A state agency that runs fuel depots needs a rail-mounted carriage that moves an abrasive water jet nozzle along steel tank plate. Its crews open tanks that still hold flammable residue, where flame and grinding are forbidden. The same carriage must also travel round steel pipe. The agency buys by tender for several depots, so wear parts must be obtainable from ordinary trade suppliers for ten years.

Two people carry the machine in, fix it to floors, roofs or upright walls without drilling or welding, and work in spray, garnet grit and rust. It must add no source of ignition. If its power fails it must stay where it is, also on a wall. Each depot has compressed air; mains power is available only outside the danger zone. This is a premium professional tool: safety and long service count for more than the lowest price.

| Need | Target or limit |
|---|---|
| Yearly volume | 100 |
| Straight cut in one setting | at least 1.8 m |
| Cutting speed | 80 to 120 mm/min, adjustable |
| Fast travel | 11 mm/s |
| Force along the travel | 1,000 N sustained; withstand 1,400 N when blocked |
| At the nozzle | 100 N jet reaction, 2 kg of hose |
| Slurry | water and garnet, 500 bar, 14 L/min |
| Slurry hose end | plain tube, 12 x 2 mm |
| Air supply | 6 bar, 8 mm tube |
| Nozzle to work, jet upright or leaning 15° | 2 to 5 mm on flat plate; 5 mm or less along shells of 12 m diameter and over |
| Mass | carriage 12 kg, whole machine 32 kg |
| Longest package | 3 m |
| Access | carriage passes a 500 mm round manhole |

# The design

**What sets the sizes**

The worst load is a blocked carriage, 1,400 N along the travel. Fast travel at 1,000 N needs only 1,000 N x 0.011 m/s = 11 W, so force and slow running matter more than power. The jet adds 100 N away from the work.

**Design decisions**

1. **Drive by air.** An electric motor would need a certified enclosure and a cable inside the danger zone. A reversible radial piston air motor needs two 8 mm tubes and no wiring. It gives 0.9 N·m and 100 W at 6 bar.

2. **Guide on one rail.** A size 15 profile rail lies on an 80 x 40 mm aluminium beam, 2,500 mm long. A second rail with its blocks and nuts would add about 4 kg and take the machine past 32 kg. Two guide blocks stand 152 mm apart. If a hose snags at the nozzle, 152 mm from the chain line, each block takes 1,400 x 152 / 152 = 1,400 N sideways, against a rating of 7.8 kN.

3. **Hold the track with switchable magnets.** Four 600 N feet need no drilling. With the jet at the track's end, the worst foot is lifted by 100 x 242 / 100 = 242 N. The feet sink 5 mm in slots to meet a curved shell. Each end plate has a hole for the safety line that comes with the machine, should the feet let go on a wall: 5 m of 4 mm stainless wire rope with a shackle at each end and a loop in the middle, hung from a fixed point above the track.

4. **Climb along a standing chain.** A rack would suit the beam but cannot go round a pipe. A 10B roller chain does both: anchored at the beam's ends, or wrapped round the pipe. A sprocket touching a straight chain would load about one tooth. Two idlers therefore lead the chain up over the sprocket, which it wraps by 134°, or 3.7 of ten teeth.

5. **Use two reducers.** The sprocket's pitch radius is 25.7 mm, so 1,000 N needs 25.7 N·m. A size 30 worm gearbox alone bears 13 N·m, which is only 506 N. A 3:1 planetary reducer behind it cuts the worm wheel's share to 25.7 / 3 / 0.97 = 8.8 N·m. The motor can supply that if the 80:1 worm is only 12% efficient: 8.8 / (80 x 0.9). The planetary unit is rated 70 N·m and 3 kN radial; 1,400 N asks 36 N·m of it. The worm locks itself and holds the carriage when air fails.

6. **Limit the force inside the gearbox.** A slip clutch in the worm wheel is set to 12 N·m, so the carriage stalls at 12 x 3 x 0.97 / 0.0257 = 1,360 N.

7. **Tension the chain on the carriage.** Nuts at the track's ends would be no help on a pipe. The whole drive is therefore carried by two 5 mm stainless levers, hinged at the rear and pushed up by a spring on an M8 screw. The spring gives about 210 N and would yield to roughly 300 N of chain pull. So once the chain is tight, an M8 rest bolt is screwed up under the left lever and locked. It carries 1,400 x 101 / 100 = 1,410 N.

8. **Carry everything on one plate.** A 235 x 210 x 15 mm aluminium plate has a notch at each end for chain and idler. At worst an idler pulls up with 1,300 N and along the track with 870 N. Tongues under its axle take the second force, so the M4 screws need not. Four 40 mm nylon wheels hang 8 mm above flat work and carry the plate on pipe.

9. **Give the nozzle three settings.** Its arm slides 36 mm in a slotted bracket and tilts 30° each way under one M14 nut. The nozzle slides another 17.5 mm in the arm. The tip reaches 3.5 mm below the beam's underside when upright and 0.9 mm below when leaning 15°. The 8 mm bore keeps the slurry at 14 L/min / 50 mm² = 4.6 m/s in steel; it speeds up only in the 1.0 mm carbide jet.

**Hoses and bonding**

Two air tubes push into the motor; whichever is fed sets the direction. The slurry hose enters a standard 12 S inlet with a 630 bar cutting ring. Valves, lubricator and stop button stay on a separate stand.

A wire stocking with a 0.2 m leash comes with the machine and keeps the pull of a snagged hose off the nozzle. It grips the slurry hose 0.8 m from the inlet and is shackled to a 10 mm hole at the base plate's left edge. The leash is tight at most 0.2 + 0.13 = 0.33 m from the inlet, so the hose between them keeps a slack loop.

Oxide and grease could insulate the carriage and let it gather charge. An M5 screw on the base plate and one on each end plate therefore take two 3 m copper leads, also supplied: one joins carriage and track, the other runs from the track to a magnetic clamp on bare tank steel. For pipe work, without the track, this second lead goes on the base plate's screw and its clamp on bare pipe steel. The air tubes are antistatic, and the slurry hose must have its steel wire joined to its end tube.

**Making 100 a year**

- Plate, blocks, riser and stops: milled 6061-T6, anodised with the threads masked, so that screws touch bare metal. The number does not repay casting tools.
- End plates and levers: laser-cut 304. The levers' bearing holes are bored or reamed afterwards, and the end plates' bonding holes tapped.
- Wheel forks: laser-cut and bent DC01, painted.
- Pins, shafts, wheel sleeves, anchors and spring seat: turned 303.
- Sprocket and idlers: turned C45 with milled, hardened teeth, nickel plated.
- Nozzle body, cap and union nut: turned 316.
- Clevis and slotted bracket: milled 304. Nozzle arm: 304 bar with a turned stud and a broached hole.
- Beam: sawn from extruded 6063-T6, anodised and then tapped.
- Wheels: turned PA6. Screw eye: turned brass, chrome plated. Tension spring: coiled spring steel.
- Bought: rail, blocks, chain, motor, reducers, bearings, magnets, carbide jet, fasteners, safety line, bonding leads and hose stocking.

**Assembly and service**

1. Fit the slot nuts, rail and guide blocks to the beam, then the end plates with their bonding screws, feet and stops.
2. Screw the four wheel units under the plate, and the plate to its blocks. Add its bonding screw.
3. Add the idlers, clevis, hinge block and rest bolt.
4. Hang the left lever with the planetary unit, then fit the tension screw.
5. Slide on the right lever with worm gearbox, motor and coupling shaft as one group.
6. Fit the sprocket, anchors and chain. Tension the chain, then set the rest bolt.
7. Fit the nozzle group, run both ways and pressure test.

The carbide jet changes by unscrewing one cap. Once the chain is opened at a connecting link, the sprocket comes off after one end screw.

**Check against the brief**

| Target | Verdict |
|---|---|
| 100 a year | the chosen processes need no casting tools; machine hours to be worked out |
| 1.8 m cut | met: 2,500 - 2 x 124 - 210 = 2,042 mm |
| 80 to 120 mm/min | motor at 121 to 181 rpm; smooth running to be tested |
| 11 mm/s | 1,000 / 240 x 158.75 mm = 661 mm/min, or 11.0 mm/s, with the full 6 bar at the motor; the pressure lost in valve and tubes has to be worked out, and a lower gear ratio chosen if the loaded motor falls short |
| 1,000 N; 1,400 N blocked | drive met by calculation, clutch setting to be tested; missed on plate for an outside pull: at a friction of 0.2 the magnets grip with 4 x 600 x 0.2 = 480 N, so the track slides first; on a wall, with 340 N of weight and the jet's lift, each foot must hold (1,400 + 340) / (4 x 0.2) + 25 = 2,200 N, and all the changes still to come may add at most 2.4 kg, 1.1 kg of it on the carriage; magnets like the present 0.42 kg ones would alone add 4 x 0.42 x (2,200 / 600 - 1) = 4.5 kg, so a type that grips harder for its weight must be found |
| 100 N and 2 kg at nozzle | the jet lifts the worst foot with 242 N of its rated 600 N; rust, thin plate and, on a wall, the weight's overhang take more, to be worked out for the stronger feet; grip on a wall to be tested |
| 500 bar, 14 L/min | to be proof tested |
| Hose and air connections | met: 12 S inlet for the 12 x 2 mm tube, push-in fittings for 8 mm tube |
| 2 to 5 mm, flat plate | the settings reach it; to be tested on a wall, where the track's bow uses up most of the 3 mm band and its twist may take the rest |
| 5 mm, 12 m shell | 2.2 mm leaning, about 4.5 mm with the track bowed, twist not included; to be worked out and tested |
| Carriage 12 kg | about 10.9 kg with the hose's stocking and shackle, to be weighed |
| Machine 32 kg | 28.4 kg of pieces, 0.5 kg of safety line, 0.5 kg of bonding leads and 0.2 kg of hose stocking make about 29.6 kg; to be weighed |
| 3 m package | met: 2,656 mm |
| 500 mm manhole | met: 228 x 317 mm end-on, about 390 mm diagonal |
| Travel round pipe | wheels and chain provided; the tension that keeps the chain from slipping round the pipe at 1,000 N to be worked out; to be tested |
| Holds without power | self-locking worm; to be tested on a wall |
| Spray, grit and rust | guide blocks sealed, most metal stainless, plated or anodised; chain, sprockets and rail lie open to garnet, so their life and any covers have to be worked out from a wear test |
| No ignition source | nothing electrical, and hoses, track and carriage are bonded to the tank, their resistance to it to be measured; missed for impact sparks: exposed aluminium edges need conductive rubber guards, with the nozzle's riser shortened by as much as they lift the track; which edges, and the guards' thickness and mass, to be worked out; static, impact sparks and the heat of a slipping clutch to be assessed |
| Trade spares | met for chain and bearings; to be confirmed over ten years for the carbide jet, rail, guide blocks, air motor and planetary reducer; missed for sprocket, idlers and wheels, which are made to drawing, and for the gearbox with clutch, a special order; stock 10B-1 sprockets, re-bored and with the idlers' hubs cut to fit the notch, stock wheels and a catalogue gearbox must replace them, with an enclosed friction clutch between the two reducers, since one that disengages would drop the carriage on a wall; room, bearing loads and mass to be worked out |
| Price | not costed |

**Weak spots accepted or still open**

- Held only at its ends on a wall, the track may bow about 2.3 mm under the jet: 100 x 2,500³ / (48 x 70,000 x 200,000). The jet, 192 mm beside the beam's middle, also twists it. This stays open: if bow and twist together exceed the nozzle's limits, the beam must be stiffer.
- Ten teeth make the speed ripple by about 5%: 1 - cos 18°.
- The clevis and hinge block cover six of the eight guide-block screws, so taking the carriage off its blocks for pipe work is slow. Each pipe size also needs its own chain length.
- The nozzle arm is sized for the jet. A hose snagged at full force would put 1,360 x 24.5 mm = 33 N·m on its stud, so the hose must be led with slack and its leash shackled to the base plate, which takes that pull instead.
- The magnets need carbon steel.

**Next steps**

The model that follows doesn't have the stronger feet, the edge guards or the trade spares yet; all three hold up its release.

1. Feet: find and draw, then pull-test on a wall, with the safety line and the hose's leash.
2. Guards: draw, then measure the bonding and assess sparks.
3. Trade spares: choose before the tender.

design.py (build123d, millimetres) builds the pieces and their assembly, and ends with product, the parts list, where each made piece names the folder of its shop programs. Its other words: bodies: what moves as one, the first standing still; joins: how the copies of a body hold; joints: a tree, each at 0 in the pose drawn; after: joints that move first; holds_by: the pair that keeps a setting, or hand, or load; stops: copies that meet at the end of a range; loops: pins that close a linkage; couples: gears, screws, belts and cables; springs: their two ends; cables: drawn only; order: each copy with the way it comes from, and how far; show: about six seconds of the product at work; stands: false if it is held, hung or bolted down; mounted: what a wall, door or bench holds; in_place: wound, tied or threaded where it sits; yearly: how many are made in a year; spec: the ratings, loads, sizes and flows of such a product; turn: leaves its place by turning; drives: what moves each axis; tools: tool points with their payload; unit: two parts of one bought reducer or screw. Part 1 of 3:

FILE: design.py
"""Air-driven rail carriage for abrasive water jet cutting of pipes and tanks.

On its track it cuts plate and the walls, roofs and floors of tanks. For a pipe it comes off its guide blocks and runs on its wheels, with the chain wrapped round the pipe.
x runs across the track from the rail's middle, y along it from the base plate's front edge, z up from the track's underside.
"""
import functools
import math

from build123d import *


# ---- Threads: ISO metric coarse
PITCH = {3: 0.5, 4: 0.7, 5: 0.8, 6: 1.0, 8: 1.25}
CLEAR = {3: 3.4, 4: 4.5, 5: 5.5, 6: 6.6, 8: 9.0}  # clearance holes
CBORE = {4: 8, 5: 10, 6: 11}  # counterbores for socket heads
LEAD, EDGE = 0.5, 1  # lead-in chamfer of bores, spigots and shaft ends; chamfer of hubs and threads
FIT, RUN, PLAY = 0.02, 0.05, 0.2  # taken off the shaft: a located fit, a running fit, and the end play of what swivels
PRESS = 0.04  # a bush is sold this much larger than its reamed seat

# ---- Track: 40 series T-slot beam, slot 8
TRACK_W, TRACK_H, TRACK_L = 80, 40, 2500
TRACK_X, TRACK_FRONT = -20, -603
TRACK_REAR = TRACK_FRONT + TRACK_L
CELL, TRACK_R = 40, 2
SLOT_W, SLOT_LIP, SLOT_ROOM, SLOT_WALL, SLOT_FLOOR, SLOT_DEEP = 8.2, 4.5, 21, 7.5, 11.6, 12.2
CORE_D, CORE_TAP, CORE_DEEP = 6.8, 8, 22  # cores, tapped at both ends
SKIN, CORNER_VOID, MID_VOID = 2.2, 5, 14.6  # hollows of the section
END_W, END_H, END_T, END_R = 126, 62, 8, 4  # end plates
TETHER, TETHER_D = (-10, 51), 10  # for the shackle of a safety line, on a wall
EARTH_END = (45, 50)  # M5, for a bonding lead
FOOT_X, FOOT_W, FOOT_H, FOOT_L, FOOT_VEE, FOOT_TAP = 50, 30, 35, 55, (14, 4), 13  # switchable magnets that hold the track on the work
FOOT_DROP = 5  # in its slot a foot sinks and swivels onto a curved shell
KNOB_D, KNOB_T, KNOB_GRIP, KNOB_STEM = 24, 3, (6, 12), (10, 8)  # its switch
STOP_W, STOP_L, STOP_H, STOP_KEY_W, STOP_KEY_H, STOP_SINK = 20, 124, 30, 7.8, 2, 16.5  # rail stops: they meet the base plate and bear on the end plates

# ---- Profile rail 15, ordered to length and hole pitch, and its blocks
RAIL_W, RAIL_H, RAIL_L, RAIL_PITCH, RAIL_SINK, RAIL_HEAD = 15, 12.5, 2250, 50, 5.3, 7.5
RAIL_FRONT = TRACK_FRONT + (TRACK_L - RAIL_L) / 2
RAIL_HOLES = [RAIL_FRONT + RAIL_PITCH * (k + 0.5) for k in range(RAIL_L // RAIL_PITCH)]
GUIDE_W, GUIDE_L, GUIDE_STEEL, GUIDE_H, GUIDE_GAP, GUIDE_DEEP = 44, 56, 39, 24, 3, 7.5
GUIDE_HOLES = 26  # M4 on 26 x 26, the pattern of size 15 blocks for the 12.5 high rail
GUIDE_IN = 29  # from each end of the plate to a block's middle

# ---- Base plate
PLATE_W, PLATE_L, PLATE_T, PLATE_LEFT, PLATE_CORNER = 235, 210, 15, -151, 1.5
PLATE_Z = TRACK_H + GUIDE_H
DECK = PLATE_Z + PLATE_T
CHAIN_X, NOTCH_W, NOTCH_L, NOTCH_R = -60, 32, 64, 6
GUIDE_SINK = 5
GUIDE_Y = (GUIDE_IN, PLATE_L - GUIDE_IN)
BLIND_TAP, BLIND_DRILL = 10, 12.5  # castor holes, from below
HOSE_TETHER, EARTH_DECK = (-141, 74), (-100, 74)  # for the shackle of the slurry hose's leash, and M5 for a bonding lead
DOWEL_D, DOWEL_L, DOWEL_PROUD, DOWEL_X = 6, 16, 6, 22.5  # two dowels line the hinge block up and take the chain's pull
DOWEL_DEEP, DOWEL_DRILL, DOWEL_SLOT = 7, (5.8, 8), 7  # the block has a reamed hole for one and a slot for the other

# ---- Castors: they hang clear on the track, and carry the carriage round a pipe
WHEEL_IN_X, WHEEL_IN_Y, WHEEL_DROP = 21.5, 29, 36  # from the plate's edges and underside
WHEEL_D, WHEEL_W, WHEEL_R, WHEEL_HUB_D, WHEEL_HUB_W = 40, 20, 2.5, 14, 29
WHEEL_DISH_D, WHEEL_DISH = 31, 2  # the recess in each side
SLEEVE_D, SLEEVE_BORE, SLEEVE_LEAD, WHEEL_BORE = 8, 5.2, 0.3, 8.3
FORK_T, FORK_BEND, FORK_W, FORK_PAD_W, FORK_PAD_L, FORK_PAD_R = 2, 2, 34, 40, 57, 3
FORK_ROOT, FORK_NECK, FORK_BULGE, FORK_BULGE_AT, FORK_EYE_R, FORK_RELIEF = 30, 8, 38, 16, 7, 2
FORK_HOLES, FORK_AXLE = (30, 47), 5.3
LOCK_WASHER = (5.6, 8.8, 1.6)  # DIN 7980 M5, pressed flat
SLEEVE_L = FORK_W - 2 * FORK_T
WHEELS = [(x, y) for y in (WHEEL_IN_Y, PLATE_L - WHEEL_IN_Y) for x in (PLATE_LEFT + WHEEL_IN_X, PLATE_LEFT + PLATE_W - WHEEL_IN_X)]

# ---- Roller chain ISO 606 10B-1, and its sprockets
CHAIN_P, ROLLER_D, CHAIN_B1, CHAIN_B2, PIN_D, PIN_L = 15.875, 10.16, 9.65, 13.28, 5.08, 19.6
LINK_H, OUTER_H, OUTER_T, LINK_WAIST = 14.7, 13.4, 1.6, 1.6
TOOTH_W, TOOTH_TAPER, TOOTH_FLANK, HUB_FILLET = 9.1, 1.8, 6, 1
IDLER_TEETH, IDLER_OD, IDLER_HUB_D, IDLER_L, IDLER_BORE = 10, 58, 33, 28, 19
IDLER_IN, SPARE_IN = 26, 12  # from each end of the plate: the axle, and a spare pair of holes
BEARING_BORE, BEARING_OD, BEARING_W = 10, 22, 6  # 6900
BEARING_SEAT = 21.99  # 22 M7, for an outer ring that turns
AXLE_L, AXLE_HOLES, AXLE_FLAT, AXLE_SEAT, AXLE_SEAT_W = 58, 42, 3, 4, 8
AXLE_WAIST = NOTCH_W - PLAY
TONGUE_W, TONGUE_L, TONGUE_SEAT, TONGUE_SINK = 4.9, 5, 5, 2.3  # under each end of an axle, and its pocket in the plate: they take the pull along the track
CLIP_GROOVE, CLIP_SLOT, CLIP_T = 9.6, 1.1, 1  # DIN 471 10 x 1
IDLER_Y, IDLER_Z = (IDLER_IN, PLATE_L - IDLER_IN), DECK + AXLE_FLAT
DRIVE_TEETH, DRIVE_OD, DRIVE_HUB_D, DRIVE_L, DRIVE_BORE = 10, 58, 33, 25, 20
DRIVE_KEY, DRIVE_KEY_HUB, DRIVE_KEY_SHAFT = 6, 2.8, 3.5  # DIN 6885 6 x 6
KEY_L, KEYWAY_R = 20, 0.5
PIN_PHASE = -7  # degrees from the bottom of the front idler to a chain pin
ANCHOR_Z, ANCHOR_D, ANCHOR_NOSE, ANCHOR_EYE, ANCHOR_BACK, ANCHOR_HOLE, ANCHOR_STUD, ANCHOR_L = 47.5, 13, 2, 6.5, 7.5, 5.2, 8, 70
ANCHOR_FLAT, ANCHOR_FLAT_L, ANCHOR_PLAY = 3, 58, 0.3  # a flat on the stud keeps the chain from twisting
ANCHOR_REACH = 20  # least distance from an end plate to the chain's last pin
SAG_LINKS = 6  # from an idler to where the chain lies on the beam; tensioned, it lifts off over a longer way

# ---- Tension levers
DRIVE_Y, DRIVE_Z, DRIVE_SQUARE, DRIVE_BOLTS, DRIVE_PILOT = 106, 137, 80, 64, 50
CHEEK_T, CHEEK_GAP, CHEEK_FILLET, CHEEK_BLEND = 5, 62, 12, 4
NOSE, NOSE_R = (2, 160.5), 16.5
LOBE, LOBE_R = (21, 189), 12.5
HINGE, HINGE_R = (180, 119), 16
BAR_D, BAR_SPIGOT, BAR_SPIGOT_L, BAR_TAP, BAR_DRILL = 12, 8, 4.5, 16, 20
TRUNNION_D, TRUNNION_MID, TRUNNION_FLATS, TRUNNION_HOLE, TRUNNION_L = 16, 28, 13, 8.4, 78
JOURNAL, JOURNAL_BUSH = 10, 12  # the trunnion's ends, and the wrapped bushes that they turn in
BUSH_OD, BUSH_L, BUSH_FLANGE, BUSH_T = 18, 12, 24, 3
HINGE_W, HINGE_L, HINGE_BASE, HINGE_EAR, HINGE_HOLES = 55.6, 30, 8, 10, ((-12, 0), (0, -9), (12, 0), (0, 9))
CHEEK_X = CHEEK_GAP / 2 + CHEEK_T
# The spring only sets the chain's tension. The rest bolt is then screwed up to the left cheek and locked, and it carries the drive's pull.
REST, REST_L, REST_Z = (CHEEK_T / 2 - CHEEK_X, 80), 35, DRIVE_Z - DRIVE_SQUARE / 2
LEVER_DROP = 3  # degrees that the levers sink with the rest bolt screwed down, to slacken the chain

# ---- Tension screw
CLEVIS_W, CLEVIS_L, CLEVIS_BASE, CLEVIS_GAP, CLEVIS_EAR, CLEVIS_HOLES, CLEVIS_PIN = 51, 25, 5.5, 15, 7, (42, 13), 6.2
EYE = (25.5, 96)
EYE_D, EYE_W, EYE_FLAT = 22, CLEVIS_GAP - 2 * PLAY, 10.8
SCREW_L, SCREW_TIP, STOP_NUT_AT = 120, 3.3, 111.5  # heights along the screw, from the eye's pin
SEAT_D, SEAT_T, SEAT_R, SEAT_BOSS_D, SEAT_BOSS, SEAT_CUP_D, SEAT_CUP, SEAT_AT = 32, 7.5, 2, 21, 1.5, 16.6, 1, 25.5
TOMMY_D, TOMMY_DEEP, SEAT_TURN = 4, 8, 20  # two holes in the rim for a tommy bar
SPRING_D, SPRING_WIRE, SPRING_COILS, SPRING_FREE = 16, 2.5, 11, 66
SCREW_REACH = math.dist(EYE, LOBE)
SCREW_LEAN = math.degrees(math.atan2(EYE[0] - LOBE[0], LOBE[1] - EYE[1]))
SPRING_AT = SEAT_AT + SEAT_T + SEAT_BOSS - SEAT_CUP
WASHER_T = 1.6  # ISO 7089 M8
WIDE_LOCK_WASHER = (6.3, 11.8, 1.6)  # DIN 127 B M6, pressed flat
SPRING_L = SCREW_REACH - TRUNNION_FLATS / 2 - WASHER_T - SPRING_AT

# ---- Gearbox block, coupling shaft and the reducers
MOUNT_T, MOUNT_SINK, MOUNT_TAP, MOUNT_DRILL = 21, 11, 13, 16
MOUNT_BORE, MOUNT_SPIGOT, PILOT_FIT = 40, 2, 0.03  # the block and the planetary reducer share the right cheek's bore
WORM_W, WORM_H, WORM_FRONT, WORM_BACK, WORM_CENTRES, WORM_RATIO = 58, 80, 40, 57, 30, 80  # size 30 worm gearbox
WORM_SPIGOT, WORM_SPIGOT_L, WORM_PCD, WORM_TAP, WORM_HUB_D, WORM_HUB_L, WORM_BORE, WORM_FLANGE_AT = 55, 2.5, 65, 12, 25, 63, 14, 55
WORM_RAIL, WORM_RIM, WORM_BOSS_D, WORM_DRUM_D, WORM_FIN_T, WORM_FIN_PITCH = 11.5, 5.5, 75, 68, 1.5, 6.5
WORM_FOOT, WORM_SLOT_AT, WORM_SLOT_W, WORM_NECK, WORM_FLANGE_T = 19.5, 28, 5, 30, 4.5
WORM_D, WORM_WHEEL_W = 12, 14  # pitch diameter of the worm and width of its wheel
WORM_EDGE, WORM_SEAM_AT, WORM_SEAM, WORM_NOTCH_AT, WORM_NOTCH = 2.5, 19.5, 0.6, 17, (10, 5)  # between the feet: the left frame's edge rib, the right one's seam and notch
NECK_BOSSES, NECK_BOSS_D, NECK_TOP, NECK_NOTCH = (23, 29), 7, 43, 3  # the screw bosses at the neck's corners
PLUG_X, PLUG_SEAT, PLUG_PAD_D = -2.5, 35, 15  # the filler plug lies in a spot face between the fins
# Slip clutch: a disc spring of 1550 N presses two cones into the worm wheel; 2 x 0.08 x 1550 N x 16.5 mm / sin 20 = 12 N m
CLUTCH_R, CLUTCH_ANGLE, CLUTCH_GAP, CLUTCH_FLANGE, CLUTCH_NUT_D = 16.5, 20, 1, 1.5, 32
CLUTCH_SPRING = (50, 25.4, 1.25, 1.65)  # DIN 2093 C 50: diameters, thickness and fitted height; 2.85 high when free
KEY, KEY_HUB, KEY_SHAFT = 5, 2.3, 3  # DIN 6885 5 x 5
SHAFT_COLLAR_D, SHAFT_COLLAR, SHAFT_IN, SHAFT_OUT, SHAFT_TAP, SHAFT_DRILL = 20, 8, 28, 62.5, 13, 16
SHAFT_KEYS = (-SHAFT_COLLAR - SHAFT_IN + 12, 31)  # from the collar's right face
PLANET_RATIO, SUN_D, PLANET_FACE, PLANET_AT, PLANET_PIN = 3, 27, 12, 40, 7
PLANET_FLANGE, PLANET_FLANGE_T, PLANET_BODY_D, PLANET_BAND_D, PLANET_BAND_AT, PLANET_L, PLANET_SPIGOT, PLANET_HUB = 78, 8, 68, 78, 41, 61.5, 3, 8.5
PLANET_D = SUN_D * (PLANET_RATIO - 2) / 2
PLANET_ORBIT = (SUN_D + PLANET_D) / 2
UNIT_BEARING = (25, 37, 7)  # 6805, in both reducers
OUTPUT_BEARING = (25, 47, 15)  # 32005 taper rollers, back to back, for the overhung sprocket
WORM_X = CHEEK_X + MOUNT_T + WORM_W / 2
SPROCKET_FACE = CHAIN_X - TOOTH_W / 2
END_WASHER_T = 1.5  # the large washers that hold the sprocket and the coupling shaft

# ---- Radial piston air motor, flange IEC 56 B14; heights from the flange's face
MOTOR_FLANGE_D, MOTOR_FLANGE_T, MOTOR_SPIGOT, MOTOR_PCD, MOTOR_SHAFT, MOTOR_SHAFT_L, MOTOR_STUD_L = 82, 10, 50, 65, 9, 20, 20
MOTOR_TURN = -54  # the first cylinder points this way
NECK_R, RIB_R, RIB_W, RIB_FLARE = (19.5, 22), (30, 34), 13, 58
CASE_D, CASE_FROM, CASE_TO, COVER_T, COVER_THREAD, CRANK_ROOM = 74, 80, 129, 4, 5, 60
CYLINDER_AT, HEAD_W, HEAD_H, HEAD_CHIN, HEAD_SEAT, HEAD_T, HEAD_SCREWS = 97, 44, 48, 66, 46, 4.5, (34, 38)
HEAD_DOME_D, HEAD_TOP, HEAD_TAP, HEAD_SPOT_D, HEAD_SPOT = 34, 66, 9, 7.5, 0.5
CASE_SEAM, CASE_STEP, CASE_BLEND = 116, 0.3, 2  # the crankcase is turned above the seam, and blends into the cylinders below it
PAD_TURN, PAD_R, PAD_W, PAD_FROM = -42, 26, 20, 22
EXHAUST_R, EXHAUST_FROM = 23, 38
PORTS = (58, 47, 36)  # heights of the feed port, the exhaust silencer and the reversing port
PORT_SEATS = (PAD_R, EXHAUST_R, PAD_R)
PORT_D, PORT_PITCH, PORT_DEEP, PORT_BOSS = 9.73, 0.907, 8, 15  # G1/8
BORE_D, THROW, ROD_L, ROD_T, CRANKPIN, WRIST_PIN, VALVE_D, VALVE_BUSH, PASSAGE = 28, 6, 44, 4, 8, 6, 17, (25, 26, 72), 4
MOTOR_AT = (WORM_X, DRIVE_Y + WORM_CENTRES, DRIVE_Z + WORM_FLANGE_AT)

# ---- Nozzle group
NOZZLE_Y, RISER_X, RISER_W, RISER_L, RISER_H, RISER_HOLES = 107, -127.5, 45, 30, 45, (30, 16)
BRACKET_W, BRACKET_H, BRACKET_T, BRACKET_ROOT, BRACKET_SLOT, LIFT, TILT = 82.5, 71, 5, 3, 14.4, 18, 30
ARM_Z, ARM_L, ARM_W, ARM_H, ARM_BORE_AT, ARM_SPARE_AT, ARM_CLAMP_UP, CLAMP_L = 91, 48, 35, 20, 24.5, 41.5, 3, 10
ARM_HEX = 22.2  # the nozzle's hexagon slides through the arm, to set the stand-off
STUD_D, STUD_PITCH, STUD_L, STUD_PLAIN, STUD_FLATS, STUD_FLATS_L, STUD_RUN_OUT = 14, 1.5, 29, 3.5, 11, 11, 3
BRACKET_X, BRACKET_Z = RISER_X + RISER_W / 2 - BRACKET_W, DECK + RISER_H + BRACKET_T
SLOT_DROP = BRACKET_Z - ARM_Z
NOZZLE_X = BRACKET_X - ARM_BORE_AT
BODY_HEX, BODY_HEX_H, BODY_L = 22, 14, 33  # the hexagon's top and the nose, from the arm's top
BODY_BORE = 8  # as in the hose's 12 x 2 standpipe: the slurry runs at 4.6 m/s in steel, and speeds up only in the carbide
INLET_THREAD, INLET_L, INLET_CONE, INLET_ANGLE, INLET_TUBE, INLET_DEEP = 20, 13, 14.3, 24, 12, 7.5  # DIN 3861 12 S, M20 x 1.5
NOSE_THREAD, FINE, RELIEF_W, RELIEF, INNER_RELIEF = 16, 1.5, 3, 2.3, 0.3  # reliefs to DIN 76
UNION_HEX, UNION_H = 24, 21
UNION_HOLE, UNION_LIP, UNION_CONE = 12.2, 3, 3  # with the 45 degree seat of DIN 3870
RING_L, RING_NOSE, RING_NOSE_L, RING_D, RING_TAIL = 9.5, 13.2, 5, 16.6, 13.4  # cutting ring DIN 3861 12 S
INLET_SLOPE = 2 * math.tan(math.radians(INLET_ANGLE / 2))
RING_UP = BODY_HEX_H + INLET_L - (INLET_CONE - RING_NOSE) / INLET_SLOPE  # its nose lies in the inlet's cone
UNION_UP = RING_UP + RING_L + (RING_TAIL - UNION_HOLE) / 2 + UNION_LIP - UNION_H  # and the nut's seat on its tail
UNION_FLOOR = UNION_H - UNION_LIP - UNION_CONE
CAP_D, CAP_H, CAP_FLOOR, CAP_CONE, CAP_FLATS, CAP_FLATS_H = 23, 16, 4, 4, 21, 12
JET_D, JET_L, JET_BORE, JET_HEAD = 6, 60, 1, 23
JET_SEAT, JET_HOLE = 10, 6.2  # in the body and in the cap
SEAL_ID, SEAL_CORD, SEAL_ROOM, SEAL_W, SEAL_UP = 9.5, 1.5, 12.3, 2, 19  # round the jet's head, in a closed groove out of the stream
BODY_AT = ARM_Z + ARM_H / 2
JET_AT = BODY_AT - BODY_L  # underside of the jet's head
STAND_OFF, JET_LEAD = 3, 15  # of the tip from the work, and degrees from upright, when it cuts

UP = (Align.CENTER, Align.CENTER, Align.MIN)
DOWN = (Align.CENTER, Align.CENTER, Align.MAX)
CUT = Mode.SUBTRACT


# ---------------------------------------------------------------- sketches and patterns
def grid(across, along, centre=(0, 0)):
    """The four places of a rectangular hole pattern."""
    return [(centre[0] + i * across / 2, centre[1] + j * along / 2) for i, j in ((-1, -1), (1, -1), (1, 1), (-1, 1))]


def polar(radius, degrees, centre=(0, 0)):
    return (centre[0] + radius * math.cos(math.radians(degrees)), centre[1] + radius * math.sin(math.radians(degrees)))


def bolt_circle(diameter, first=45):
    return [polar(diameter / 2, first + 90 * k) for k in range(4)]


def half_section(*points):
    """Half the section of a round piece about z, from (radius, z) corners."""
    with BuildSketch(Plane.XZ, mode=Mode.PRIVATE) as section:
        Polygon(*points, align=None)
    return section.sketch.face()


def rod(diameter, start, end, plane=Plane.XY):
    """A round bar along a plane's normal."""
    return Solid.make_cylinder(diameter / 2, end - start, plane.offset(start))


def mouths(piece, diameter):
    """The round edges of that diameter."""
    return piece.edges().filter_by(GeomType.CIRCLE).filter_by(lambda edge: abs(2 * edge.radius - diameter) < 0.001)


def pitch_radius(teeth):
    return CHAIN_P / 2 / math.sin(math.pi / teeth)


def tooth_gap(teeth, outside):
    """ISO 606 gap about +x, its upper half: the seat's floor, the seat's end, a point on the flank and the flank's end past the tips; then seat and flank radii and the flank's centre."""
    seat, flank = 0.505 * ROLLER_D + 0.06, 0.12 * ROLLER_D * (teeth + 2)
    spread = 180 - (65 - 45 / teeth)
    centre = polar(seat + flank, spread, (pitch_radius(teeth), 0))
    far, tips = math.hypot(*centre), outside / 2 + 0.5
    end = polar(seat, spread, (pitch_radius(teeth), 0))
    tip = polar(tips, math.degrees(math.atan2(centre[1], centre[0]) - math.acos((far**2 + tips**2 - flank**2) / (2 * far * tips))))
    middle = (math.atan2(end[1] - centre[1], end[0] - centre[0]) + math.atan2(tip[1] - centre[1], tip[0] - centre[0])) / 2
    return (pitch_radius(teeth) - seat, 0), end, polar(flank, math.degrees(middle), centre), tip, seat, flank, centre


def tooth_gaps(teeth, outside):
    floor, end, on, tip = tooth_gap(teeth, outside)[:4]
    under = lambda p: (p[0], -p[1])
    with BuildSketch(mode=Mode.PRIVATE) as gap:
        with BuildLine():
            ThreePointArc(end, floor, under(end))
            ThreePointArc(under(end), under(on), under(tip))
            Polyline(under(tip), (outside / 2 + 2, 0), tip)
            ThreePointArc(tip, on, end)
        make_face()
    with BuildSketch(mode=Mode.PRIVATE) as gaps:
        with PolarLocations(0, teeth):
            add(gap.sketch)
    return gaps.sketch


def tooth_rim(outside):
    """The teeth's section, from below to above: they taper toward the tips."""
    r, w = outside / 2, TOOTH_W / 2
    return [(r - TOOTH_FLANK, -w), (r, TOOTH_TAPER - w), (r, w - TOOTH_TAPER), (r - TOOTH_FLANK, w)]


# ---------------------------------------------------------------- track
def track_section():
    """Centred on the origin, lying flat."""
    half = [(SLOT_W / 2, 0), (SLOT_W / 2, SLOT_LIP), (SLOT_ROOM / 2, SLOT_LIP), (SLOT_ROOM / 2, SLOT_WALL), (SLOT_FLOOR / 2, SLOT_DEEP)]
    slots = [Location((x, side * TRACK_H / 2), 90 + side * 90) for x in (-CELL / 2, CELL / 2) for side in (-1, 1)]
    slots += [Location((side * TRACK_W / 2, 0), side * 90) for side in (-1, 1)]
    quarter = [(MID_VOID / 2, TRACK_H / 2 - SKIN), (MID_VOID / 2, SLOT_ROOM / 2), (SLOT_DEEP, SLOT_FLOOR / 2)]
    side = quarter + [(x, -y) for x, y in quarter[::-1]]
    with BuildSketch(mode=Mode.PRIVATE) as section:
        RectangleRounded(TRACK_W, TRACK_H, TRACK_R)
        with Locations(*slots):
            Polygon(*half, *[(-x, y) for x, y in half[::-1]], align=None, mode=CUT)
        Polygon(*side[::-1], *[(-x, y) for x, y in side], align=None, mode=CUT)
        with GridLocations(TRACK_W - 2 * SKIN - CORNER_VOID, TRACK_H - 2 * SKIN - CORNER_VOID, 2, 2):
            RectangleRounded(CORNER_VOID, CORNER_VOID, 1, mode=CUT)
        with GridLocations(CELL, 1, 2, 1):
            Circle(CORE_D / 2, mode=CUT)
    return section.sketch


def make_track_beam():
    with BuildPart() as beam:
        extrude(track_section(), amount=TRACK_L)
        for z in (0, TRACK_L - CORE_DEEP):
            with Locations((-CELL / 2, 0, z), (CELL / 2, 0, z)):
                Cylinder(CORE_TAP / 2, CORE_DEEP, align=UP, mode=CUT)
    return beam.part


END_HOLES = [(-CELL / 2, TRACK_H / 2), (CELL / 2, TRACK_H / 2)]


def anchor_hole():
    with BuildSketch(mode=Mode.PRIVATE) as hole:
        Circle(ANCHOR_STUD / 2 + ANCHOR_PLAY)
        with Locations((ANCHOR_FLAT + ANCHOR_PLAY + ANCHOR_STUD / 2, 0)):
            Rectangle(ANCHOR_STUD, ANCHOR_STUD, mode=CUT)
    return hole.sketch


def make_end_plate():
    with BuildPart() as plate:
        with BuildSketch():
            RectangleRounded(END_W, END_H, END_R, align=(Align.CENTER, Align.MIN))
            with Locations(*END_HOLES):
                Circle(CLEAR[8] / 2, mode=CUT)
            with Locations((CHAIN_X - TRACK_X, ANCHOR_Z)):
                add(anchor_hole(), mode=CUT)
            with Locations(TETHER):
                Circle(TETHER_D / 2, mode=CUT)
            with Locations(EARTH_END):
                Circle(5 / 2, mode=CUT)
            with Locations(*[(x, (FOOT_H - FOOT_DROP) / 2) for x in (-FOOT_X, FOOT_X)]):
                SlotCenterToCenter(FOOT_DROP, CLEAR[8], rotation=90, mode=CUT)
        extrude(amount=END_T)
    return plate.part


def make_magnet_foot():
    """Along z from its tapped end; the sole, with its vee between the poles, is toward -y. Its inside is solid."""
    sole, (vee, deep), (stem, stem_l) = -FOOT_H / 2, FOOT_VEE, KNOB_STEM
    with BuildPart() as foot:
        with BuildSketch() as section:
            Rectangle(FOOT_W, FOOT_H)
            chamfer(section.vertices().group_by(Axis.Y)[-1], 2 * EDGE)
            Polygon((-vee / 2, sole), (vee / 2, sole), (0, sole + deep), align=None, mode=CUT)
        extrude(amount=FOOT_L)
        Cylinder(8 / 2, FOOT_TAP, align=UP, mode=CUT)
        add(rod(stem, FOOT_L - stem_l, FOOT_L), mode=CUT)
    return foot.part


def make_magnet_knob():
    """A quarter turn switches the foot on or off."""
    (wide, high), (stem, stem_l) = KNOB_GRIP, KNOB_STEM
    with BuildPart() as knob:
        with BuildSketch(Plane.XY.offset(KNOB_T)):
            SlotOverall(KNOB_D - EDGE, wide)
        extrude(amount=high)
        fillet(knob.faces().sort_by(Axis.Z)[-1].edges(), EDGE)
        add(rod(KNOB_D, PLAY, KNOB_T))
        add(rod(stem - RUN, -stem_l, PLAY))
    return knob.part


def make_rail_stop():
    with BuildPart() as stop:
        Box(STOP_W, STOP_L, STOP_H, align=UP)
        Box(STOP_KEY_W, STOP_L, STOP_KEY_H, align=DOWN)  # the tongue lies in the beam's slot
        with Locations((0, 0, STOP_H)):
            CounterBoreHole(CLEAR[6] / 2, CBORE[6] / 2, STOP_SINK)
    return stop.part


def make_chain_anchor():
    """A drawbolt: the chain's last pin passes through its eye, at z = 0."""
    r, s = ANCHOR_D / 2, ANCHOR_STUD / 2
    with BuildPart() as anchor:
        revolve(half_section((0, -ANCHOR_EYE), (r - ANCHOR_NOSE, -ANCHOR_EYE), (r, ANCHOR_NOSE - ANCHOR_EYE), (r, ANCHOR_BACK), (s, ANCHOR_BACK), (s, ANCHOR_L - EDGE), (s - EDGE, ANCHOR_L), (0, ANCHOR_L)), axis=Axis.Z)
        add(rod(ANCHOR_HOLE, -r, r, Plane.YZ), mode=CUT)
        with Locations((ANCHOR_FLAT + s, 0, ANCHOR_L)):
            Box(ANCHOR_STUD, ANCHOR_STUD, ANCHOR_FLAT_L, align=DOWN, mode=CUT)
    return anchor.part


def rail_section(play=0):
    w, h = RAIL_W / 2 + play, RAIL_H + play
    half = [(w, -play), (w, 5), (w - 1.8, 6.8), (w - 1.8, 8.4), (w, 10.2), (w, h - 0.8), (w - 0.8, h)]
    with BuildSketch(Plane.XZ, mode=Mode.PRIVATE) as section:
        Polygon(*half, *[(-x, z) for x, z in half[::-1]], align=None)
    return section.sketch.face()


def make_rail():
    with BuildPart() as rail:
        extrude(rail_section(), amount=RAIL_L, dir=(0, 1, 0))
        with Locations(*[(0, y - RAIL_FRONT, RAIL_H) for y in RAIL_HOLES]):
            CounterBoreHole(CLEAR[4] / 2, RAIL_HEAD / 2, RAIL_SINK, RAIL_H)
    return rail.part


def make_guide_block():
    with BuildPart() as block:
        with Locations((0, 0, GUIDE_GAP)):
            Box(GUIDE_W, GUIDE_STEEL, GUIDE_H - GUIDE_GAP, align=UP)
            Box(GUIDE_W - 0.6, GUIDE_L, GUIDE_H - GUIDE_GAP - 0.6, align=UP)  # ball returns and end seals
        extrude(rail_section(0.04), amount=GUIDE_L, both=True, mode=CUT)
        for end in (Plane.XZ.offset(GUIDE_L / 2), Plane.XZ.rotated((0, 0, 180)).offset(GUIDE_L / 2)):
            with BuildSketch(end):  # the seal's two screws and its wiper
                with Locations((-12.5, 17.5), (12.5, 17.5)):
                    Circle(2.6)
                    Circle(2, mode=CUT)
                    RegularPolygon(1.2, 6)
                with Locations((0, RAIL_H + 1)):
                    Rectangle(RAIL_W + 2, 1.4)
            extrude(amount=-1.2, mode=CUT)
        with Locations((0, 0, GUIDE_H)):
            with GridLocations(GUIDE_HOLES, GUIDE_HOLES, 2, 2):
                Hole(2, GUIDE_DEEP)
    return block.part


# ---------------------------------------------------------------- chain
def bight_path():
    """The pitch line in (y, z), as (length, place) legs: under the front idler, up, over the sprocket, down, under the rear idler and on."""
    small, large, top = pitch_radius(IDLER_TEETH), pitch_radius(DRIVE_TEETH), (DRIVE_Y, DRIVE_Z)
    front, rear = [(y, IDLER_Z) for y in IDLER_Y]
    bearing = lambda a, b: math.degrees(math.atan2(b[1] - a[1], b[0] - a[0]))
    rise = bearing(front, top) + math.degrees(math.asin((small + large) / math.dist(front, top)))
    fall = bearing(top, rear) - math.degrees(math.asin((small + large) / math.dist(top, rear)))
    line = lambda a, b: (math.dist(a, b), lambda t: (a[0] + (b[0] - a[0]) * t, a[1] + (b[1] - a[1]) * t))
    wrap = lambda centre, r, a, b: (r * math.radians(abs(b - a)), lambda t: polar(r, a + (b - a) * t, centre))
    return [
        wrap(front, small, PIN_PHASE - 90, rise - 90),
        line(polar(small, rise - 90, front), polar(large, rise + 90, top)),
        wrap(top, large, rise + 90, fall + 90),
        line(polar(large, fall + 90, top), polar(small, fall - 90, rear)),
        wrap(rear, small, fall - 90, -90),
        line(polar(small, -90, rear), (TRACK_REAR, IDLER_Z - small)),
    ]


def sag_pins(start, way, count):
    """Pins from an idler down to the beam, on a parabola."""
    pins = [start]
    for k in range(1, count + 1):
        (y, z), low = pins[-1], ANCHOR_Z + (start[1] - ANCHOR_Z) * (1 - k / count) ** 2
        pins.append((y + way * math.sqrt(CHAIN_P**2 - (z - low) ** 2), low))
    return pins[1:]


def bight_pins():
    """Pins one pitch apart, from where the chain leaves the beam to where it lies on it again; the bight begins and ends with an outer link."""
    legs = bight_path()

    def place(s):
        for length, at in legs:
            if s < length:
                return at(s / length)
            s -= length

    s, pins = 0, [place(0)]
    while pins[-1][0] < IDLER_Y[1] - CHAIN_P / 2:
        step = CHAIN_P
        for _ in range(6):  # on a wheel the pitch is a chord
            step += CHAIN_P - math.dist(pins[-1], place(s + step))
        s += step
        pins.append(place(s))
    return sag_pins(pins[0], -1, SAG_LINKS)[::-1] + pins + sag_pins(pins[-1], 1, SAG_LINKS - len(pins) % 2)


def run_pins(start, end):
    """An even number of links, lying on the beam from the bight's end toward an end plate."""
    count = 2 * int((abs(end - start[0]) - ANCHOR_REACH) / CHAIN_P / 2)
    return [(start[0] + k * math.copysign(CHAIN_P, end - start[0]), ANCHOR_Z) for k in range(count + 1)]


BIGHT = bight_pins()
FRONT_RUN, REAR_RUN = run_pins(BIGHT[0], TRACK_FRONT), run_pins(BIGHT[-1], TRACK_REAR)


def link_plate(height):
    waist = height / 2 - LINK_WAIST
    with BuildSketch(mode=Mode.PRIVATE) as plate:
        with BuildLine():
            a, b = polar(height / 2, 120, (CHAIN_P / 2, 0)), polar(height / 2, -120, (CHAIN_P / 2, 0))
            ThreePointArc(a, (CHAIN_P / 2 + height / 2, 0), b)
            ThreePointArc(b, (0, -waist), (-b[0], b[1]))
            ThreePointArc((-b[0], b[1]), (-CHAIN_P / 2 - height / 2, 0), (-a[0], a[1]))
            ThreePointArc((-a[0], a[1]), (0, waist), a)
        make_face()
    return plate.sketch.face()


@functools.cache
def chain_link(outer):
    with BuildPart() as link:
        if outer:
            for z in (CHAIN_B2 / 2 + 0.05, -CHAIN_B2 / 2 - 0.05 - OUTER_T):
                extrude(Pos(0, 0, z) * link_plate(OUTER_H), amount=OUTER_T, dir=(0, 0, 1))
            with GridLocations(CHAIN_P, 1, 2, 1):
                Cylinder(PIN_D / 2, PIN_L)
        else:
            for z in (CHAIN_B1 / 2, -CHAIN_B2 / 2):
                extrude(Pos(0, 0, z) * link_plate(LINK_H), amount=(CHAIN_B2 - CHAIN_B1) / 2, dir=(0, 0, 1))
            with GridLocations(CHAIN_P, 1, 2, 1):
                Cylinder(ROLLER_D / 2, CHAIN_B1)
                Cylinder(PIN_D / 2 + 0.04, PIN_L, mode=CUT)
    return link.part.solid()


def chain_links(pins, outer_first):
    links = []
    for k in range(len(pins) - 1):
        a, b = Vector(*pins[k]), Vector(*pins[k + 1])
        links.append(chain_link(k % 2 != outer_first).moved(Location((a + b) / 2, math.degrees(math.atan2(b.Y - a.Y, b.X - a.X)))))
    return Part(Compound(links).wrapped)


def make_chain_front_run():
    return chain_links(FRONT_RUN, False)


def make_chain_bight():
    return chain_links(BIGHT, True)


def make_chain_rear_run():
    return chain_links(REAR_RUN, False)


def mesh_angle(centre, teeth):
    """How a sprocket is turned so that its gaps take the chain's rollers."""
    y, z = min(BIGHT, key=lambda p: abs(math.dist(p, centre) - pitch_radius(teeth)))
    return math.degrees(math.atan2(z - centre[1], y - centre[0]))


def make_idler():
    hub, end, seat, floor = IDLER_HUB_D / 2, IDLER_L / 2, BEARING_SEAT / 2, IDLER_L / 2 - BEARING_W
    upper = [(hub, TOOTH_W / 2), (hub, end - EDGE), (hub - EDGE, end), (seat + LEAD, end), (seat, end - LEAD), (seat, floor), (IDLER_BORE / 2, floor)]
    with BuildPart() as idler:
        revolve(half_section(*tooth_rim(IDLER_OD), *upper, *[(r, -z) for r, z in upper[::-1]]), axis=Axis.Z)
        fillet(mouths(idler, IDLER_HUB_D).sort_by(Axis.Z)[1:3], HUB_FILLET)
        extrude(tooth_gaps(IDLER_TEETH, IDLER_OD), amount=TOOTH_W / 2, both=True, mode=CUT)
    return idler.part


def make_idler_axle():
    """Along z; it lies on its flats, toward -y, which also centre it in the plate's notch. A tongue stands at each end."""
    r = (BEARING_BORE - FIT) / 2
    with BuildPart() as axle:
        Cylinder(r, AXLE_L)
        chamfer(axle.edges().filter_by(GeomType.CIRCLE), LEAD)
        for side in (-1, 1):
            with Locations((0, 0, side * (IDLER_L + CLIP_SLOT) / 2)):
                Cylinder(r, CLIP_SLOT, mode=CUT)
                Cylinder(CLIP_GROOVE / 2, CLIP_SLOT)
            with BuildSketch(Plane.XZ.offset(AXLE_FLAT)):
                with Locations((0, side * AXLE_L / 2)):
                    Rectangle(3 * r, AXLE_L - AXLE_WAIST)
                    Rectangle(TONGUE_W, 2 * TONGUE_L, mode=CUT)
            extrude(amount=r, mode=CUT)
            with Locations((0, AXLE_SEAT + r, side * AXLE_HOLES / 2)):
                Box(3 * r, 2 * r, AXLE_SEAT_W, mode=CUT)
            add(Pos(0, 0, side * AXLE_HOLES / 2) * rod(CLEAR[4], -r, r, Plane.XZ), mode=CUT)
    return axle.part


def make_drive_sprocket():
    r, hub, low, high = DRIVE_BORE / 2, DRIVE_HUB_D / 2, -TOOTH_W / 2, DRIVE_L - TOOTH_W / 2
    with BuildPart() as sprocket:
        revolve(half_section((r, low + LEAD), (r + LEAD, low), *tooth_rim(DRIVE_OD), (hub, -low), (hub, high - EDGE), (hub - EDGE, high), (r + LEAD, high), (r, high - LEAD)), axis=Axis.Z)
        fillet(mouths(sprocket, DRIVE_HUB_D).sort_by(Axis.Z)[0], HUB_FILLET)
        extrude(tooth_gaps(DRIVE_TEETH, DRIVE_OD), amount=TOOTH_W / 2, both=True, mode=CUT)
        with BuildSketch():
            RectangleRounded(r + DRIVE_KEY_HUB, DRIVE_KEY, KEYWAY_R, align=(Align.MIN, Align.CENTER))
        extrude(amount=DRIVE_L, both=True, mode=CUT)
    return sprocket.part


# ---------------------------------------------------------------- chassis
GUIDE_SCREWS = [p for y in GUIDE_Y for p in grid(GUIDE_HOLES, GUIDE_HOLES, (0, y))]
FORK_SCREWS = [p for wheel in WHEELS for p in grid(*FORK_HOLES, wheel)]
AXLE_SCREWS = [(CHAIN_X + side * AXLE_HOLES / 2, y) for y in IDLER_Y for side in (-1, 1)]
SPARE_HOLES = [(CHAIN_X + side * AXLE_HOLES / 2, y) for y in (SPARE_IN, PLATE_L - SPARE_IN) for side in (-1, 1)]
CLEVIS_SCREWS = grid(*CLEVIS_HOLES, (0, EYE[0]))
HINGE_SCREWS = [(x, HINGE[0] + y) for x, y in HINGE_HOLES]
DOWELS = [(x, HINGE[0]) for x in (-DOWEL_X, DOWEL_X)]
RISER_SCREWS = grid(*RISER_HOLES, (RISER_X, NOZZLE_Y))


def plate_outline():
    with BuildSketch(mode=Mode.PRIVATE) as outline:
        with Locations((PLATE_LEFT, 0)):
            Rectangle(PLATE_W, PLATE_L, align=Align.MIN)
        chamfer(outline.vertices(), PLATE_CORNER)
        with Locations((CHAIN_X, 0), (CHAIN_X, PLATE_L)):
            RectangleRounded(NOTCH_W, 2 * NOTCH_L, NOTCH_R, mode=CUT)
    return outline.sketch


def tongue_pockets():
    """Each runs from an axle's screw to its end."""
    with BuildSketch(mode=Mode.PRIVATE) as pockets:
        with Locations(*[(CHAIN_X, y) for y in IDLER_Y]):
            with GridLocations((AXLE_L + AXLE_HOLES) / 2, 1, 2, 1):
                SlotCenterToCenter((AXLE_L - AXLE_HOLES) / 2, TONGUE_SEAT)
    return pockets.sketch


def make_base_plate():
    with BuildPart() as plate:
        extrude(plate_outline(), amount=PLATE_T)
        with Locations(*[(*p, PLATE_T) for p in GUIDE_SCREWS]):
            CounterBoreHole(CLEAR[4] / 2, CBORE[4] / 2, GUIDE_SINK)
        with Locations(*AXLE_SCREWS, *SPARE_HOLES, *CLEVIS_SCREWS):
            Hole(4 / 2)
        with Locations(*HINGE_SCREWS, *RISER_SCREWS, EARTH_DECK):
            Hole(5 / 2)
        with Locations(REST):
            Hole(8 / 2)
        with Locations(HOSE_TETHER):
            Hole(TETHER_D / 2)
        with Locations(*DOWELS):
            Hole((DOWEL_D - FIT) / 2)
        extrude(Pos(0, 0, PLATE_T) * tongue_pockets(), amount=-TONGUE_SINK, mode=CUT)
        with Locations(*FORK_SCREWS):
            Cylinder(5 / 2, BLIND_TAP, align=UP, mode=CUT)
            Cylinder((5 - PITCH[5]) / 2, BLIND_DRILL, align=UP, mode=CUT)
    return plate.part


def fork_pad(root):
    """The fork's top, with the reliefs beside its two bends; root is how far out the flat runs."""
    with BuildSketch(mode=Mode.PRIVATE) as pad:
        RectangleRounded(FORK_PAD_W, FORK_PAD_L, FORK_PAD_R)
        for side in (-1, 1):
            with Locations((side * (root + FORK_PAD_W / 2), 0)):
                Rectangle(FORK_PAD_W, FORK_ROOT + FORK_RELIEF, mode=CUT)
                with GridLocations(1, FORK_ROOT + FORK_RELIEF, 1, 2):
                    SlotCenterToCenter(FORK_PAD_W + FORK_RELIEF, FORK_RELIEF, mode=CUT)
        with GridLocations(*FORK_HOLES, 2, 2):
            Circle(CLEAR[5] / 2, mode=CUT)
    return pad.sketch


def fork_leg(start):
    """A leg seen from the side, from start below the top face down to the axle's eye."""
    bulge = (FORK_BULGE / 2, -FORK_BULGE_AT)
    reach = math.dist(bulge, (0, -WHEEL_DROP))
    touch = polar(FORK_EYE_R, math.degrees(math.atan2(WHEEL_DROP - FORK_BULGE_AT, bulge[0]) - math.acos(FORK_EYE_R / reach)), (0, -WHEEL_DROP))
    half = [(FORK_ROOT / 2, -start), (FORK_ROOT / 2, -FORK_NECK), bulge, touch]
    with BuildSketch(mode=Mode.PRIVATE) as leg:
        with BuildLine():
            Polyline(*[(-y, z) for y, z in half[::-1]], *half)
            ThreePointArc(touch, (0, -WHEEL_DROP - FORK_EYE_R), (-touch[0], touch[1]))
        make_face()
        fillet(leg.vertices().filter_by_position(Axis.Y, -FORK_BULGE_AT - 1, -FORK_NECK + 1), FORK_EYE_R)
        with Locations((0, -WHEEL_DROP)):
            Circle(FORK_AXLE / 2, mode=CUT)
    return leg.sketch


def make_wheel_fork():
    outer = FORK_BEND + FORK_T
    with BuildPart() as fork:
        extrude(fork_pad(FORK_W / 2 - outer), amount=FORK_T, dir=(0, 0, -1))
        with BuildSketch(Plane.XZ):
            with Locations((FORK_W / 2 - outer, -outer)):
                Circle(outer)
                Circle(FORK_BEND, mode=CUT)
                Rectangle(outer, outer, align=Align.MIN, mode=Mode.INTERSECT)
            mirror(about=Plane.YZ)
        extrude(amount=FORK_ROOT / 2, both=True)
        for x in (-FORK_W / 2, FORK_W / 2 - FORK_T):
            extrude(Plane.YZ.offset(x) * fork_leg(outer), amount=FORK_T, dir=(1, 0, 0))
    return fork.part


def make_wheel():
    with BuildPart() as wheel:
        Cylinder(WHEEL_D / 2, WHEEL_W)
        fillet(wheel.edges().filter_by(GeomType.CIRCLE), WHEEL_R)
        with Locations((0, 0, -WHEEL_W / 2), (0, 0, WHEEL_W / 2)):
            Cylinder(WHEEL_DISH_D / 2, 2 * WHEEL_DISH, mode=CUT)
        Cylinder(WHEEL_HUB_D / 2, WHEEL_HUB_W)
        Hole(WHEEL_BORE / 2)
        chamfer(mouths(wheel, WHEEL_BORE), LEAD)
    return wheel.part


def make_wheel_sleeve():
    with BuildPart() as sleeve:
        Cylinder(SLEEVE_D / 2, SLEEVE_L)
        chamfer(mouths(sleeve, SLEEVE_D), SLEEVE_LEAD)
        Hole(SLEEVE_BORE / 2)
    return sleeve.part


# ---------------------------------------------------------------- tension levers
def from_drive(point):
    return (point[0] - DRIVE_Y, point[1] - DRIVE_Z)


def cheek_outline():
    """About the drive axis: x runs back along the track, y up."""
    nose, lobe, hinge, half = from_drive(NOSE), from_drive(LOBE), from_drive(HINGE), DRIVE_SQUARE / 2
    chin = nose[1] - NOSE_R
    shoulder, instep = (half + CHEEK_FILLET, half), (half + CHEEK_FILLET, -half)
    touch = lambda p, way: polar(HINGE_R, math.degrees(math.atan2(p[1] - hinge[1], p[0] - hinge[0]) + way * math.acos(HINGE_R / math.dist(p, hinge))), hinge)
    back, heel = touch(shoulder, -1), touch(instep, 1)
    corners = {(-half, chin): CHEEK_FILLET, (-half, -half): CHEEK_BLEND, instep: 2 * CHEEK_FILLET, shoulder: 2 * CHEEK_FILLET, (lobe[0] + LOBE_R, half): CHEEK_BLEND, (lobe[0] - LOBE_R, half): CHEEK_BLEND}
    with BuildSketch(mode=Mode.PRIVATE) as outline:
        with BuildLine():
            ThreePointArc((nose[0], half), polar(NOSE_R, 180, nose), (nose[0], chin))
            Polyline((nose[0], chin), (-half, chin), (-half, -half), instep, heel)
            ThreePointArc(heel, polar(HINGE_R, -15, hinge), back)
            Polyline(back, shoulder, (lobe[0] + LOBE_R, half), polar(LOBE_R, 0, lobe))
            ThreePointArc(polar(LOBE_R, 0, lobe), polar(LOBE_R, 90, lobe), polar(LOBE_R, 180, lobe))
            Polyline(polar(LOBE_R, 180, lobe), (lobe[0] - LOBE_R, half), (nose[0], half))
        make_face()
        for corner, radius in corners.items():
            fillet(outline.vertices().sort_by_distance((*corner, 0))[0], radius)
    return outline.sketch


def make_lever_cheek():
    with BuildPart() as cheek:
        extrude(cheek_outline(), amount=CHEEK_T)
        Hole(DRIVE_PILOT / 2)
        with Locations(from_drive(NOSE), from_drive(HINGE)):
            Hole(BAR_SPIGOT / 2)
        with Locations(from_drive(LOBE)):
            Hole(JOURNAL_BUSH / 2)
        chamfer(cheek.edges().filter_by(lambda edge: edge.is_closed), LEAD)
        with GridLocations(DRIVE_BOLTS, DRIVE_BOLTS, 2, 2):
            Hole(CLEAR[5] / 2)
    return cheek.part


def make_crossbar():
    """The handle bar at the levers' nose, and their hinge pin."""
    with BuildPart() as bar:
        Cylinder((BAR_SPIGOT - FIT) / 2, CHEEK_GAP + 2 * BAR_SPIGOT_L)
        chamfer(bar.edges().filter_by(GeomType.CIRCLE), LEAD)
        Cylinder((BAR_D - RUN) / 2, CHEEK_GAP)
        for end in (Plane.XY, Plane.XY.rotated((180, 0, 0))):
            with Locations(end.offset(CHEEK_GAP / 2 + BAR_SPIGOT_L)):
                Cylinder(6 / 2, BAR_TAP, align=DOWN, mode=CUT)
                Cylinder((6 - PITCH[6]) / 2, BAR_DRILL, align=DOWN, mode=CUT)
    return bar.part


def make_trunnion():
    """Along z; the tension screw slides through it along y."""
    with BuildPart() as trunnion:
        Cylinder((JOURNAL - RUN) / 2, TRUNNION_L)
        chamfer(trunnion.edges().filter_by(GeomType.CIRCLE), LEAD)
        Cylinder(BAR_D / 2, CHEEK_GAP - 2 * PLAY)
        Cylinder(TRUNNION_D / 2, TRUNNION_MID)
        with Locations((0, 0, CHEEK_X + PLAY + CLIP_SLOT / 2), (0, 0, -CHEEK_X - PLAY - CLIP_SLOT / 2)):
            Cylinder(BAR_D / 2, CLIP_SLOT, mode=CUT)
            Cylinder(CLIP_GROOVE / 2, CLIP_SLOT)
        Box(2 * TRUNNION_D, TRUNNION_FLATS, 2 * TRUNNION_L, mode=Mode.INTERSECT)
        add(rod(TRUNNION_HOLE, -TRUNNION_D, TRUNNION_D, Plane.XZ), mode=CUT)
    return trunnion.part


def ear(width, height):
    """A round-topped ear seen along x, standing on z = 0, its hole at that height."""
    with BuildSketch(Plane.YZ, mode=Mode.PRIVATE) as shape:
        Rectangle(width, height, align=(Align.CENTER, Align.MIN))
        with Locations((0, height)):
            Circle(width / 2)
    return shape.sketch.face()


def dowel_slot():
    with BuildSketch(mode=Mode.PRIVATE) as slot:
        with Locations((DOWEL_X, 0)):
            SlotOverall(DOWEL_SLOT, DOWEL_D + FIT)
    return slot.sketch


def make_hinge_block():
    height = HINGE[1] - DECK
    with BuildPart() as block:
        extrude(ear(HINGE_L, height), amount=HINGE_W / 2, both=True)
        with Locations((0, 0, HINGE_BASE)):
            Box(HINGE_W - 2 * HINGE_EAR, HINGE_L, 2 * height, align=UP, mode=CUT)
        add(Pos(0, 0, height) * rod(BUSH_OD, -HINGE_W, HINGE_W, Plane.YZ), mode=CUT)
        chamfer(mouths(block, BUSH_OD).filter_by(lambda edge: abs(edge.arc_center.X) > HINGE_W / 2 - LEAD), LEAD)
        with Locations(*HINGE_HOLES):
            Hole(CLEAR[5] / 2)
        with Locations((-DOWEL_X, 0)):
            Cylinder((DOWEL_D + FIT) / 2, DOWEL_DEEP, align=UP, mode=CUT)
            Cylinder(DOWEL_DRILL[0] / 2, DOWEL_DRILL[1], align=UP, mode=CUT)
        extrude(dowel_slot(), amount=DOWEL_DEEP, mode=CUT)
    return block.part


def make_gearbox_block():
    """The right cheek seats on z = 0, the worm gearbox on the top face."""
    with BuildPart() as block:
        Box(DRIVE_SQUARE, DRIVE_SQUARE, MOUNT_T, align=UP)
        Cylinder((DRIVE_PILOT - PILOT_FIT) / 2, MOUNT_SPIGOT, align=DOWN)
        with Locations((0, 0, MOUNT_T)):
            CounterBoreHole(MOUNT_BORE / 2, WORM_SPIGOT / 2, WORM_SPIGOT_L + LEAD)
        chamfer([mouths(block, DRIVE_PILOT - PILOT_FIT).sort_by(Axis.Z)[0], mouths(block, WORM_SPIGOT).sort_by(Axis.Z)[-1]], LEAD)
        with Locations(*bolt_circle(WORM_PCD)):
            Hole(CLEAR[6] / 2)
            Cylinder(CBORE[6] / 2, MOUNT_SINK, align=UP, mode=CUT)
        with GridLocations(DRIVE_BOLTS, DRIVE_BOLTS, 2, 2):
            Cylinder(5 / 2, MOUNT_TAP, align=UP, mode=CUT)
            Cylinder((5 - PITCH[5]) / 2, MOUNT_DRILL, align=UP, mode=CUT)
    return block.part


def make_coupling_shaft():
    """The collar's right face, at z = 0, is drawn against the worm wheel's hub."""
    with BuildPart() as shaft:
        add(rod(WORM_BORE - FIT, -SHAFT_COLLAR - SHAFT_IN, SHAFT_OUT))
        chamfer(shaft.edges().filter_by(GeomType.CIRCLE), LEAD)
        Cylinder(SHAFT_COLLAR_D / 2, SHAFT_COLLAR, align=DOWN)
        with BuildSketch(Plane.YZ.offset(WORM_BORE / 2 - KEY_SHAFT)):
            with Locations(*[(0, z) for z in SHAFT_KEYS]):
                SlotOverall(KEY_L, KEY, rotation=90)
        extrude(amount=KEY_SHAFT, mode=CUT)
        with Locations((0, 0, SHAFT_OUT)):
            Cylinder(5 / 2, SHAFT_TAP, align=DOWN, mode=CUT)
            Cylinder((5 - PITCH[5]) / 2, SHAFT_DRILL, align=DOWN, mode=CUT)
    return shaft.part

# ---------------------------------------------------------------- tension screw
def make_clevis():
    height = EYE[1] - DECK
    with BuildPart() as clevis:
        Box(CLEVIS_W, CLEVIS_L, CLEVIS_BASE, align=UP)
        extrude(ear(CLEVIS_L, height), amount=CLEVIS_GAP / 2 + CLEVIS_EAR, both=True)
        with Locations((0, 0, CLEVIS_BASE)):
            Box(CLEVIS_GAP, CLEVIS_L, 2 * height, align=UP, mode=CUT)
        add(Pos(0, 0, height) * rod(CLEVIS_PIN, -CLEVIS_W, CLEVIS_W, Plane.YZ), mode=CUT)
        with GridLocations(*CLEVIS_HOLES, 2, 2):
            Hole(CLEAR[4] / 2)
    return clevis.part


def make_screw_eye():
    """Turns about z; the tension screw enters its flat along y."""
    with BuildPart() as eye:
        Cylinder(EYE_D / 2, EYE_W)
        chamfer(eye.edges().filter_by(GeomType.CIRCLE), LEAD)
        with Locations((0, EYE_FLAT + EYE_D / 2)):
            Box(EYE_D, EYE_D, EYE_W, mode=CUT)
        Hole(CLEVIS_PIN / 2)
        add(rod(8, -EYE_D, EYE_D, Plane.XZ), mode=CUT)
    return eye.part


def make_spring_seat():
    with BuildPart() as seat:
        Cylinder(SEAT_D / 2, SEAT_T, align=UP)
        fillet(seat.edges().filter_by(GeomType.CIRCLE), SEAT_R)
        Cylinder(SEAT_BOSS_D / 2, SEAT_T + SEAT_BOSS, align=UP)
        with Locations((0, 0, SEAT_T + SEAT_BOSS)):
            CounterBoreHole(8 / 2, SEAT_CUP_D / 2, SEAT_CUP)  # the cup centres the spring
        with PolarLocations(0, 2):
            add(Pos(0, 0, SEAT_T / 2) * rod(TOMMY_D, SEAT_D / 2 - TOMMY_DEEP, SEAT_D, Plane.YZ), mode=CUT)
    return seat.part


def make_tension_spring():
    with BuildPart() as spring:
        Cylinder(SPRING_D / 2, SPRING_L, align=UP)
        Hole(SPRING_D / 2 - SPRING_WIRE)
    return spring.part


# ---------------------------------------------------------------- nozzle group
def make_riser():
    with BuildPart() as riser:
        Box(RISER_W, RISER_L, RISER_H, align=UP)
        with GridLocations(*RISER_HOLES, 2, 2):
            Hole(CLEAR[5] / 2)
    return riser.part


def make_slotted_bracket():
    """Its outer corner is the z axis; the leg that is screwed down runs along x, the slotted one along y."""
    with BuildPart() as bracket:
        with BuildSketch() as angle:
            Rectangle(BRACKET_W, BRACKET_T, align=Align.MIN)
            Rectangle(BRACKET_T, BRACKET_H, align=Align.MIN)
            fillet(angle.vertices().sort_by_distance((BRACKET_T, BRACKET_T, 0))[0], BRACKET_ROOT)
        extrude(amount=RISER_L / 2, both=True)
        with BuildSketch(Plane.YZ):
            with Locations((SLOT_DROP, 0)):
                SlotOverall(2 * LIFT + STUD_D, BRACKET_SLOT)
        extrude(amount=BRACKET_T, mode=CUT)
        with Locations(Plane.XZ):
            with Locations(*grid(*RISER_HOLES, (RISER_X - BRACKET_X, 0))):
                Hole(CLEAR[5] / 2, BRACKET_T)
    return bracket.part


def make_nozzle_arm():
    """Its shoulder is z = 0 and its stud points along +z; the nozzle passes through it along y."""
    with BuildPart() as arm:
        Cylinder(STUD_D / 2, STUD_L, align=UP)
        chamfer(arm.edges().sort_by(Axis.Z)[-1], EDGE)
        with BuildSketch(Plane.XZ):  # spanner flats, to hold the tilt while the nut is tightened
            with Locations((-STUD_FLATS, STUD_L), (STUD_FLATS, STUD_L)):
                RectangleRounded(STUD_FLATS, 2 * STUD_FLATS_L, STUD_RUN_OUT)
        extrude(amount=STUD_D, both=True, mode=CUT)
        Box(ARM_W, ARM_H, ARM_L, align=DOWN)
        with BuildSketch(Plane.XZ):
            with Locations((0, -ARM_BORE_AT)):
                RegularPolygon(ARM_HEX / 2, 6, major_radius=False, rotation=90)
        extrude(amount=ARM_H, both=True, mode=CUT)
        add(Pos(0, ARM_CLAMP_UP, -ARM_BORE_AT) * rod(5, -ARM_W, 0, Plane.YZ), mode=CUT)
        add(Pos(0, 0, -ARM_SPARE_AT) * rod(4, -ARM_W, ARM_W, Plane.YZ), mode=CUT)  # for the hose's whip restraint
    return arm.part


def hexagon_corner(across):
    """The 30 degree cone that takes a hexagon's corners off: a radius past them, and its depth there."""
    return 0.6 * across, 0.1 * across * math.tan(math.radians(30))


def hexagon(across, start, end):
    """Hexagon stock about z, its corners turned off."""
    r, (corner, drop) = across / 2, hexagon_corner(across)
    with BuildPart(mode=Mode.PRIVATE) as bar:
        with BuildSketch(Plane.XY.offset(start)):
            RegularPolygon(r, 6, major_radius=False)
        extrude(amount=end - start)
        revolve(half_section((0, start), (r, start), (corner, start + drop), (corner, end - drop), (r, end), (0, end)), axis=Axis.Z, mode=Mode.INTERSECT)
    return bar.part


def body_outside():
    """Half sections (radius, z) of the nozzle body: below its hexagon, and above it."""
    top, inlet, nose = BODY_HEX_H + INLET_L, INLET_THREAD / 2, NOSE_THREAD / 2
    below = [(nose - EDGE, -BODY_L), (nose, EDGE - BODY_L), (nose, -ARM_H - RELIEF_W), (nose - RELIEF / 2, -ARM_H - RELIEF_W), (nose - RELIEF / 2, -ARM_H)]
    above = [(inlet - RELIEF / 2, BODY_HEX_H), (inlet - RELIEF / 2, BODY_HEX_H + RELIEF_W), (inlet, BODY_HEX_H + RELIEF_W), (inlet, top - EDGE), (inlet - EDGE, top)]
    return below, above


def body_inside():
    """Half sections of its two mouths, each from outside in: the jet's seat, and the inlet's cone."""
    top, seat, cone = BODY_HEX_H + INLET_L, JET_HEAD + PLAY - BODY_L, (INLET_CONE - INLET_TUBE) / INLET_SLOPE
    nose = [(JET_SEAT / 2 + LEAD, -BODY_L), (JET_SEAT / 2, LEAD - BODY_L), (JET_SEAT / 2, seat), (BODY_BORE / 2, seat)]
    inlet = [(INLET_CONE / 2, top), (INLET_TUBE / 2, top - cone), (INLET_TUBE / 2, top - INLET_DEEP), (BODY_BORE / 2, top - INLET_DEEP)]
    return nose, inlet
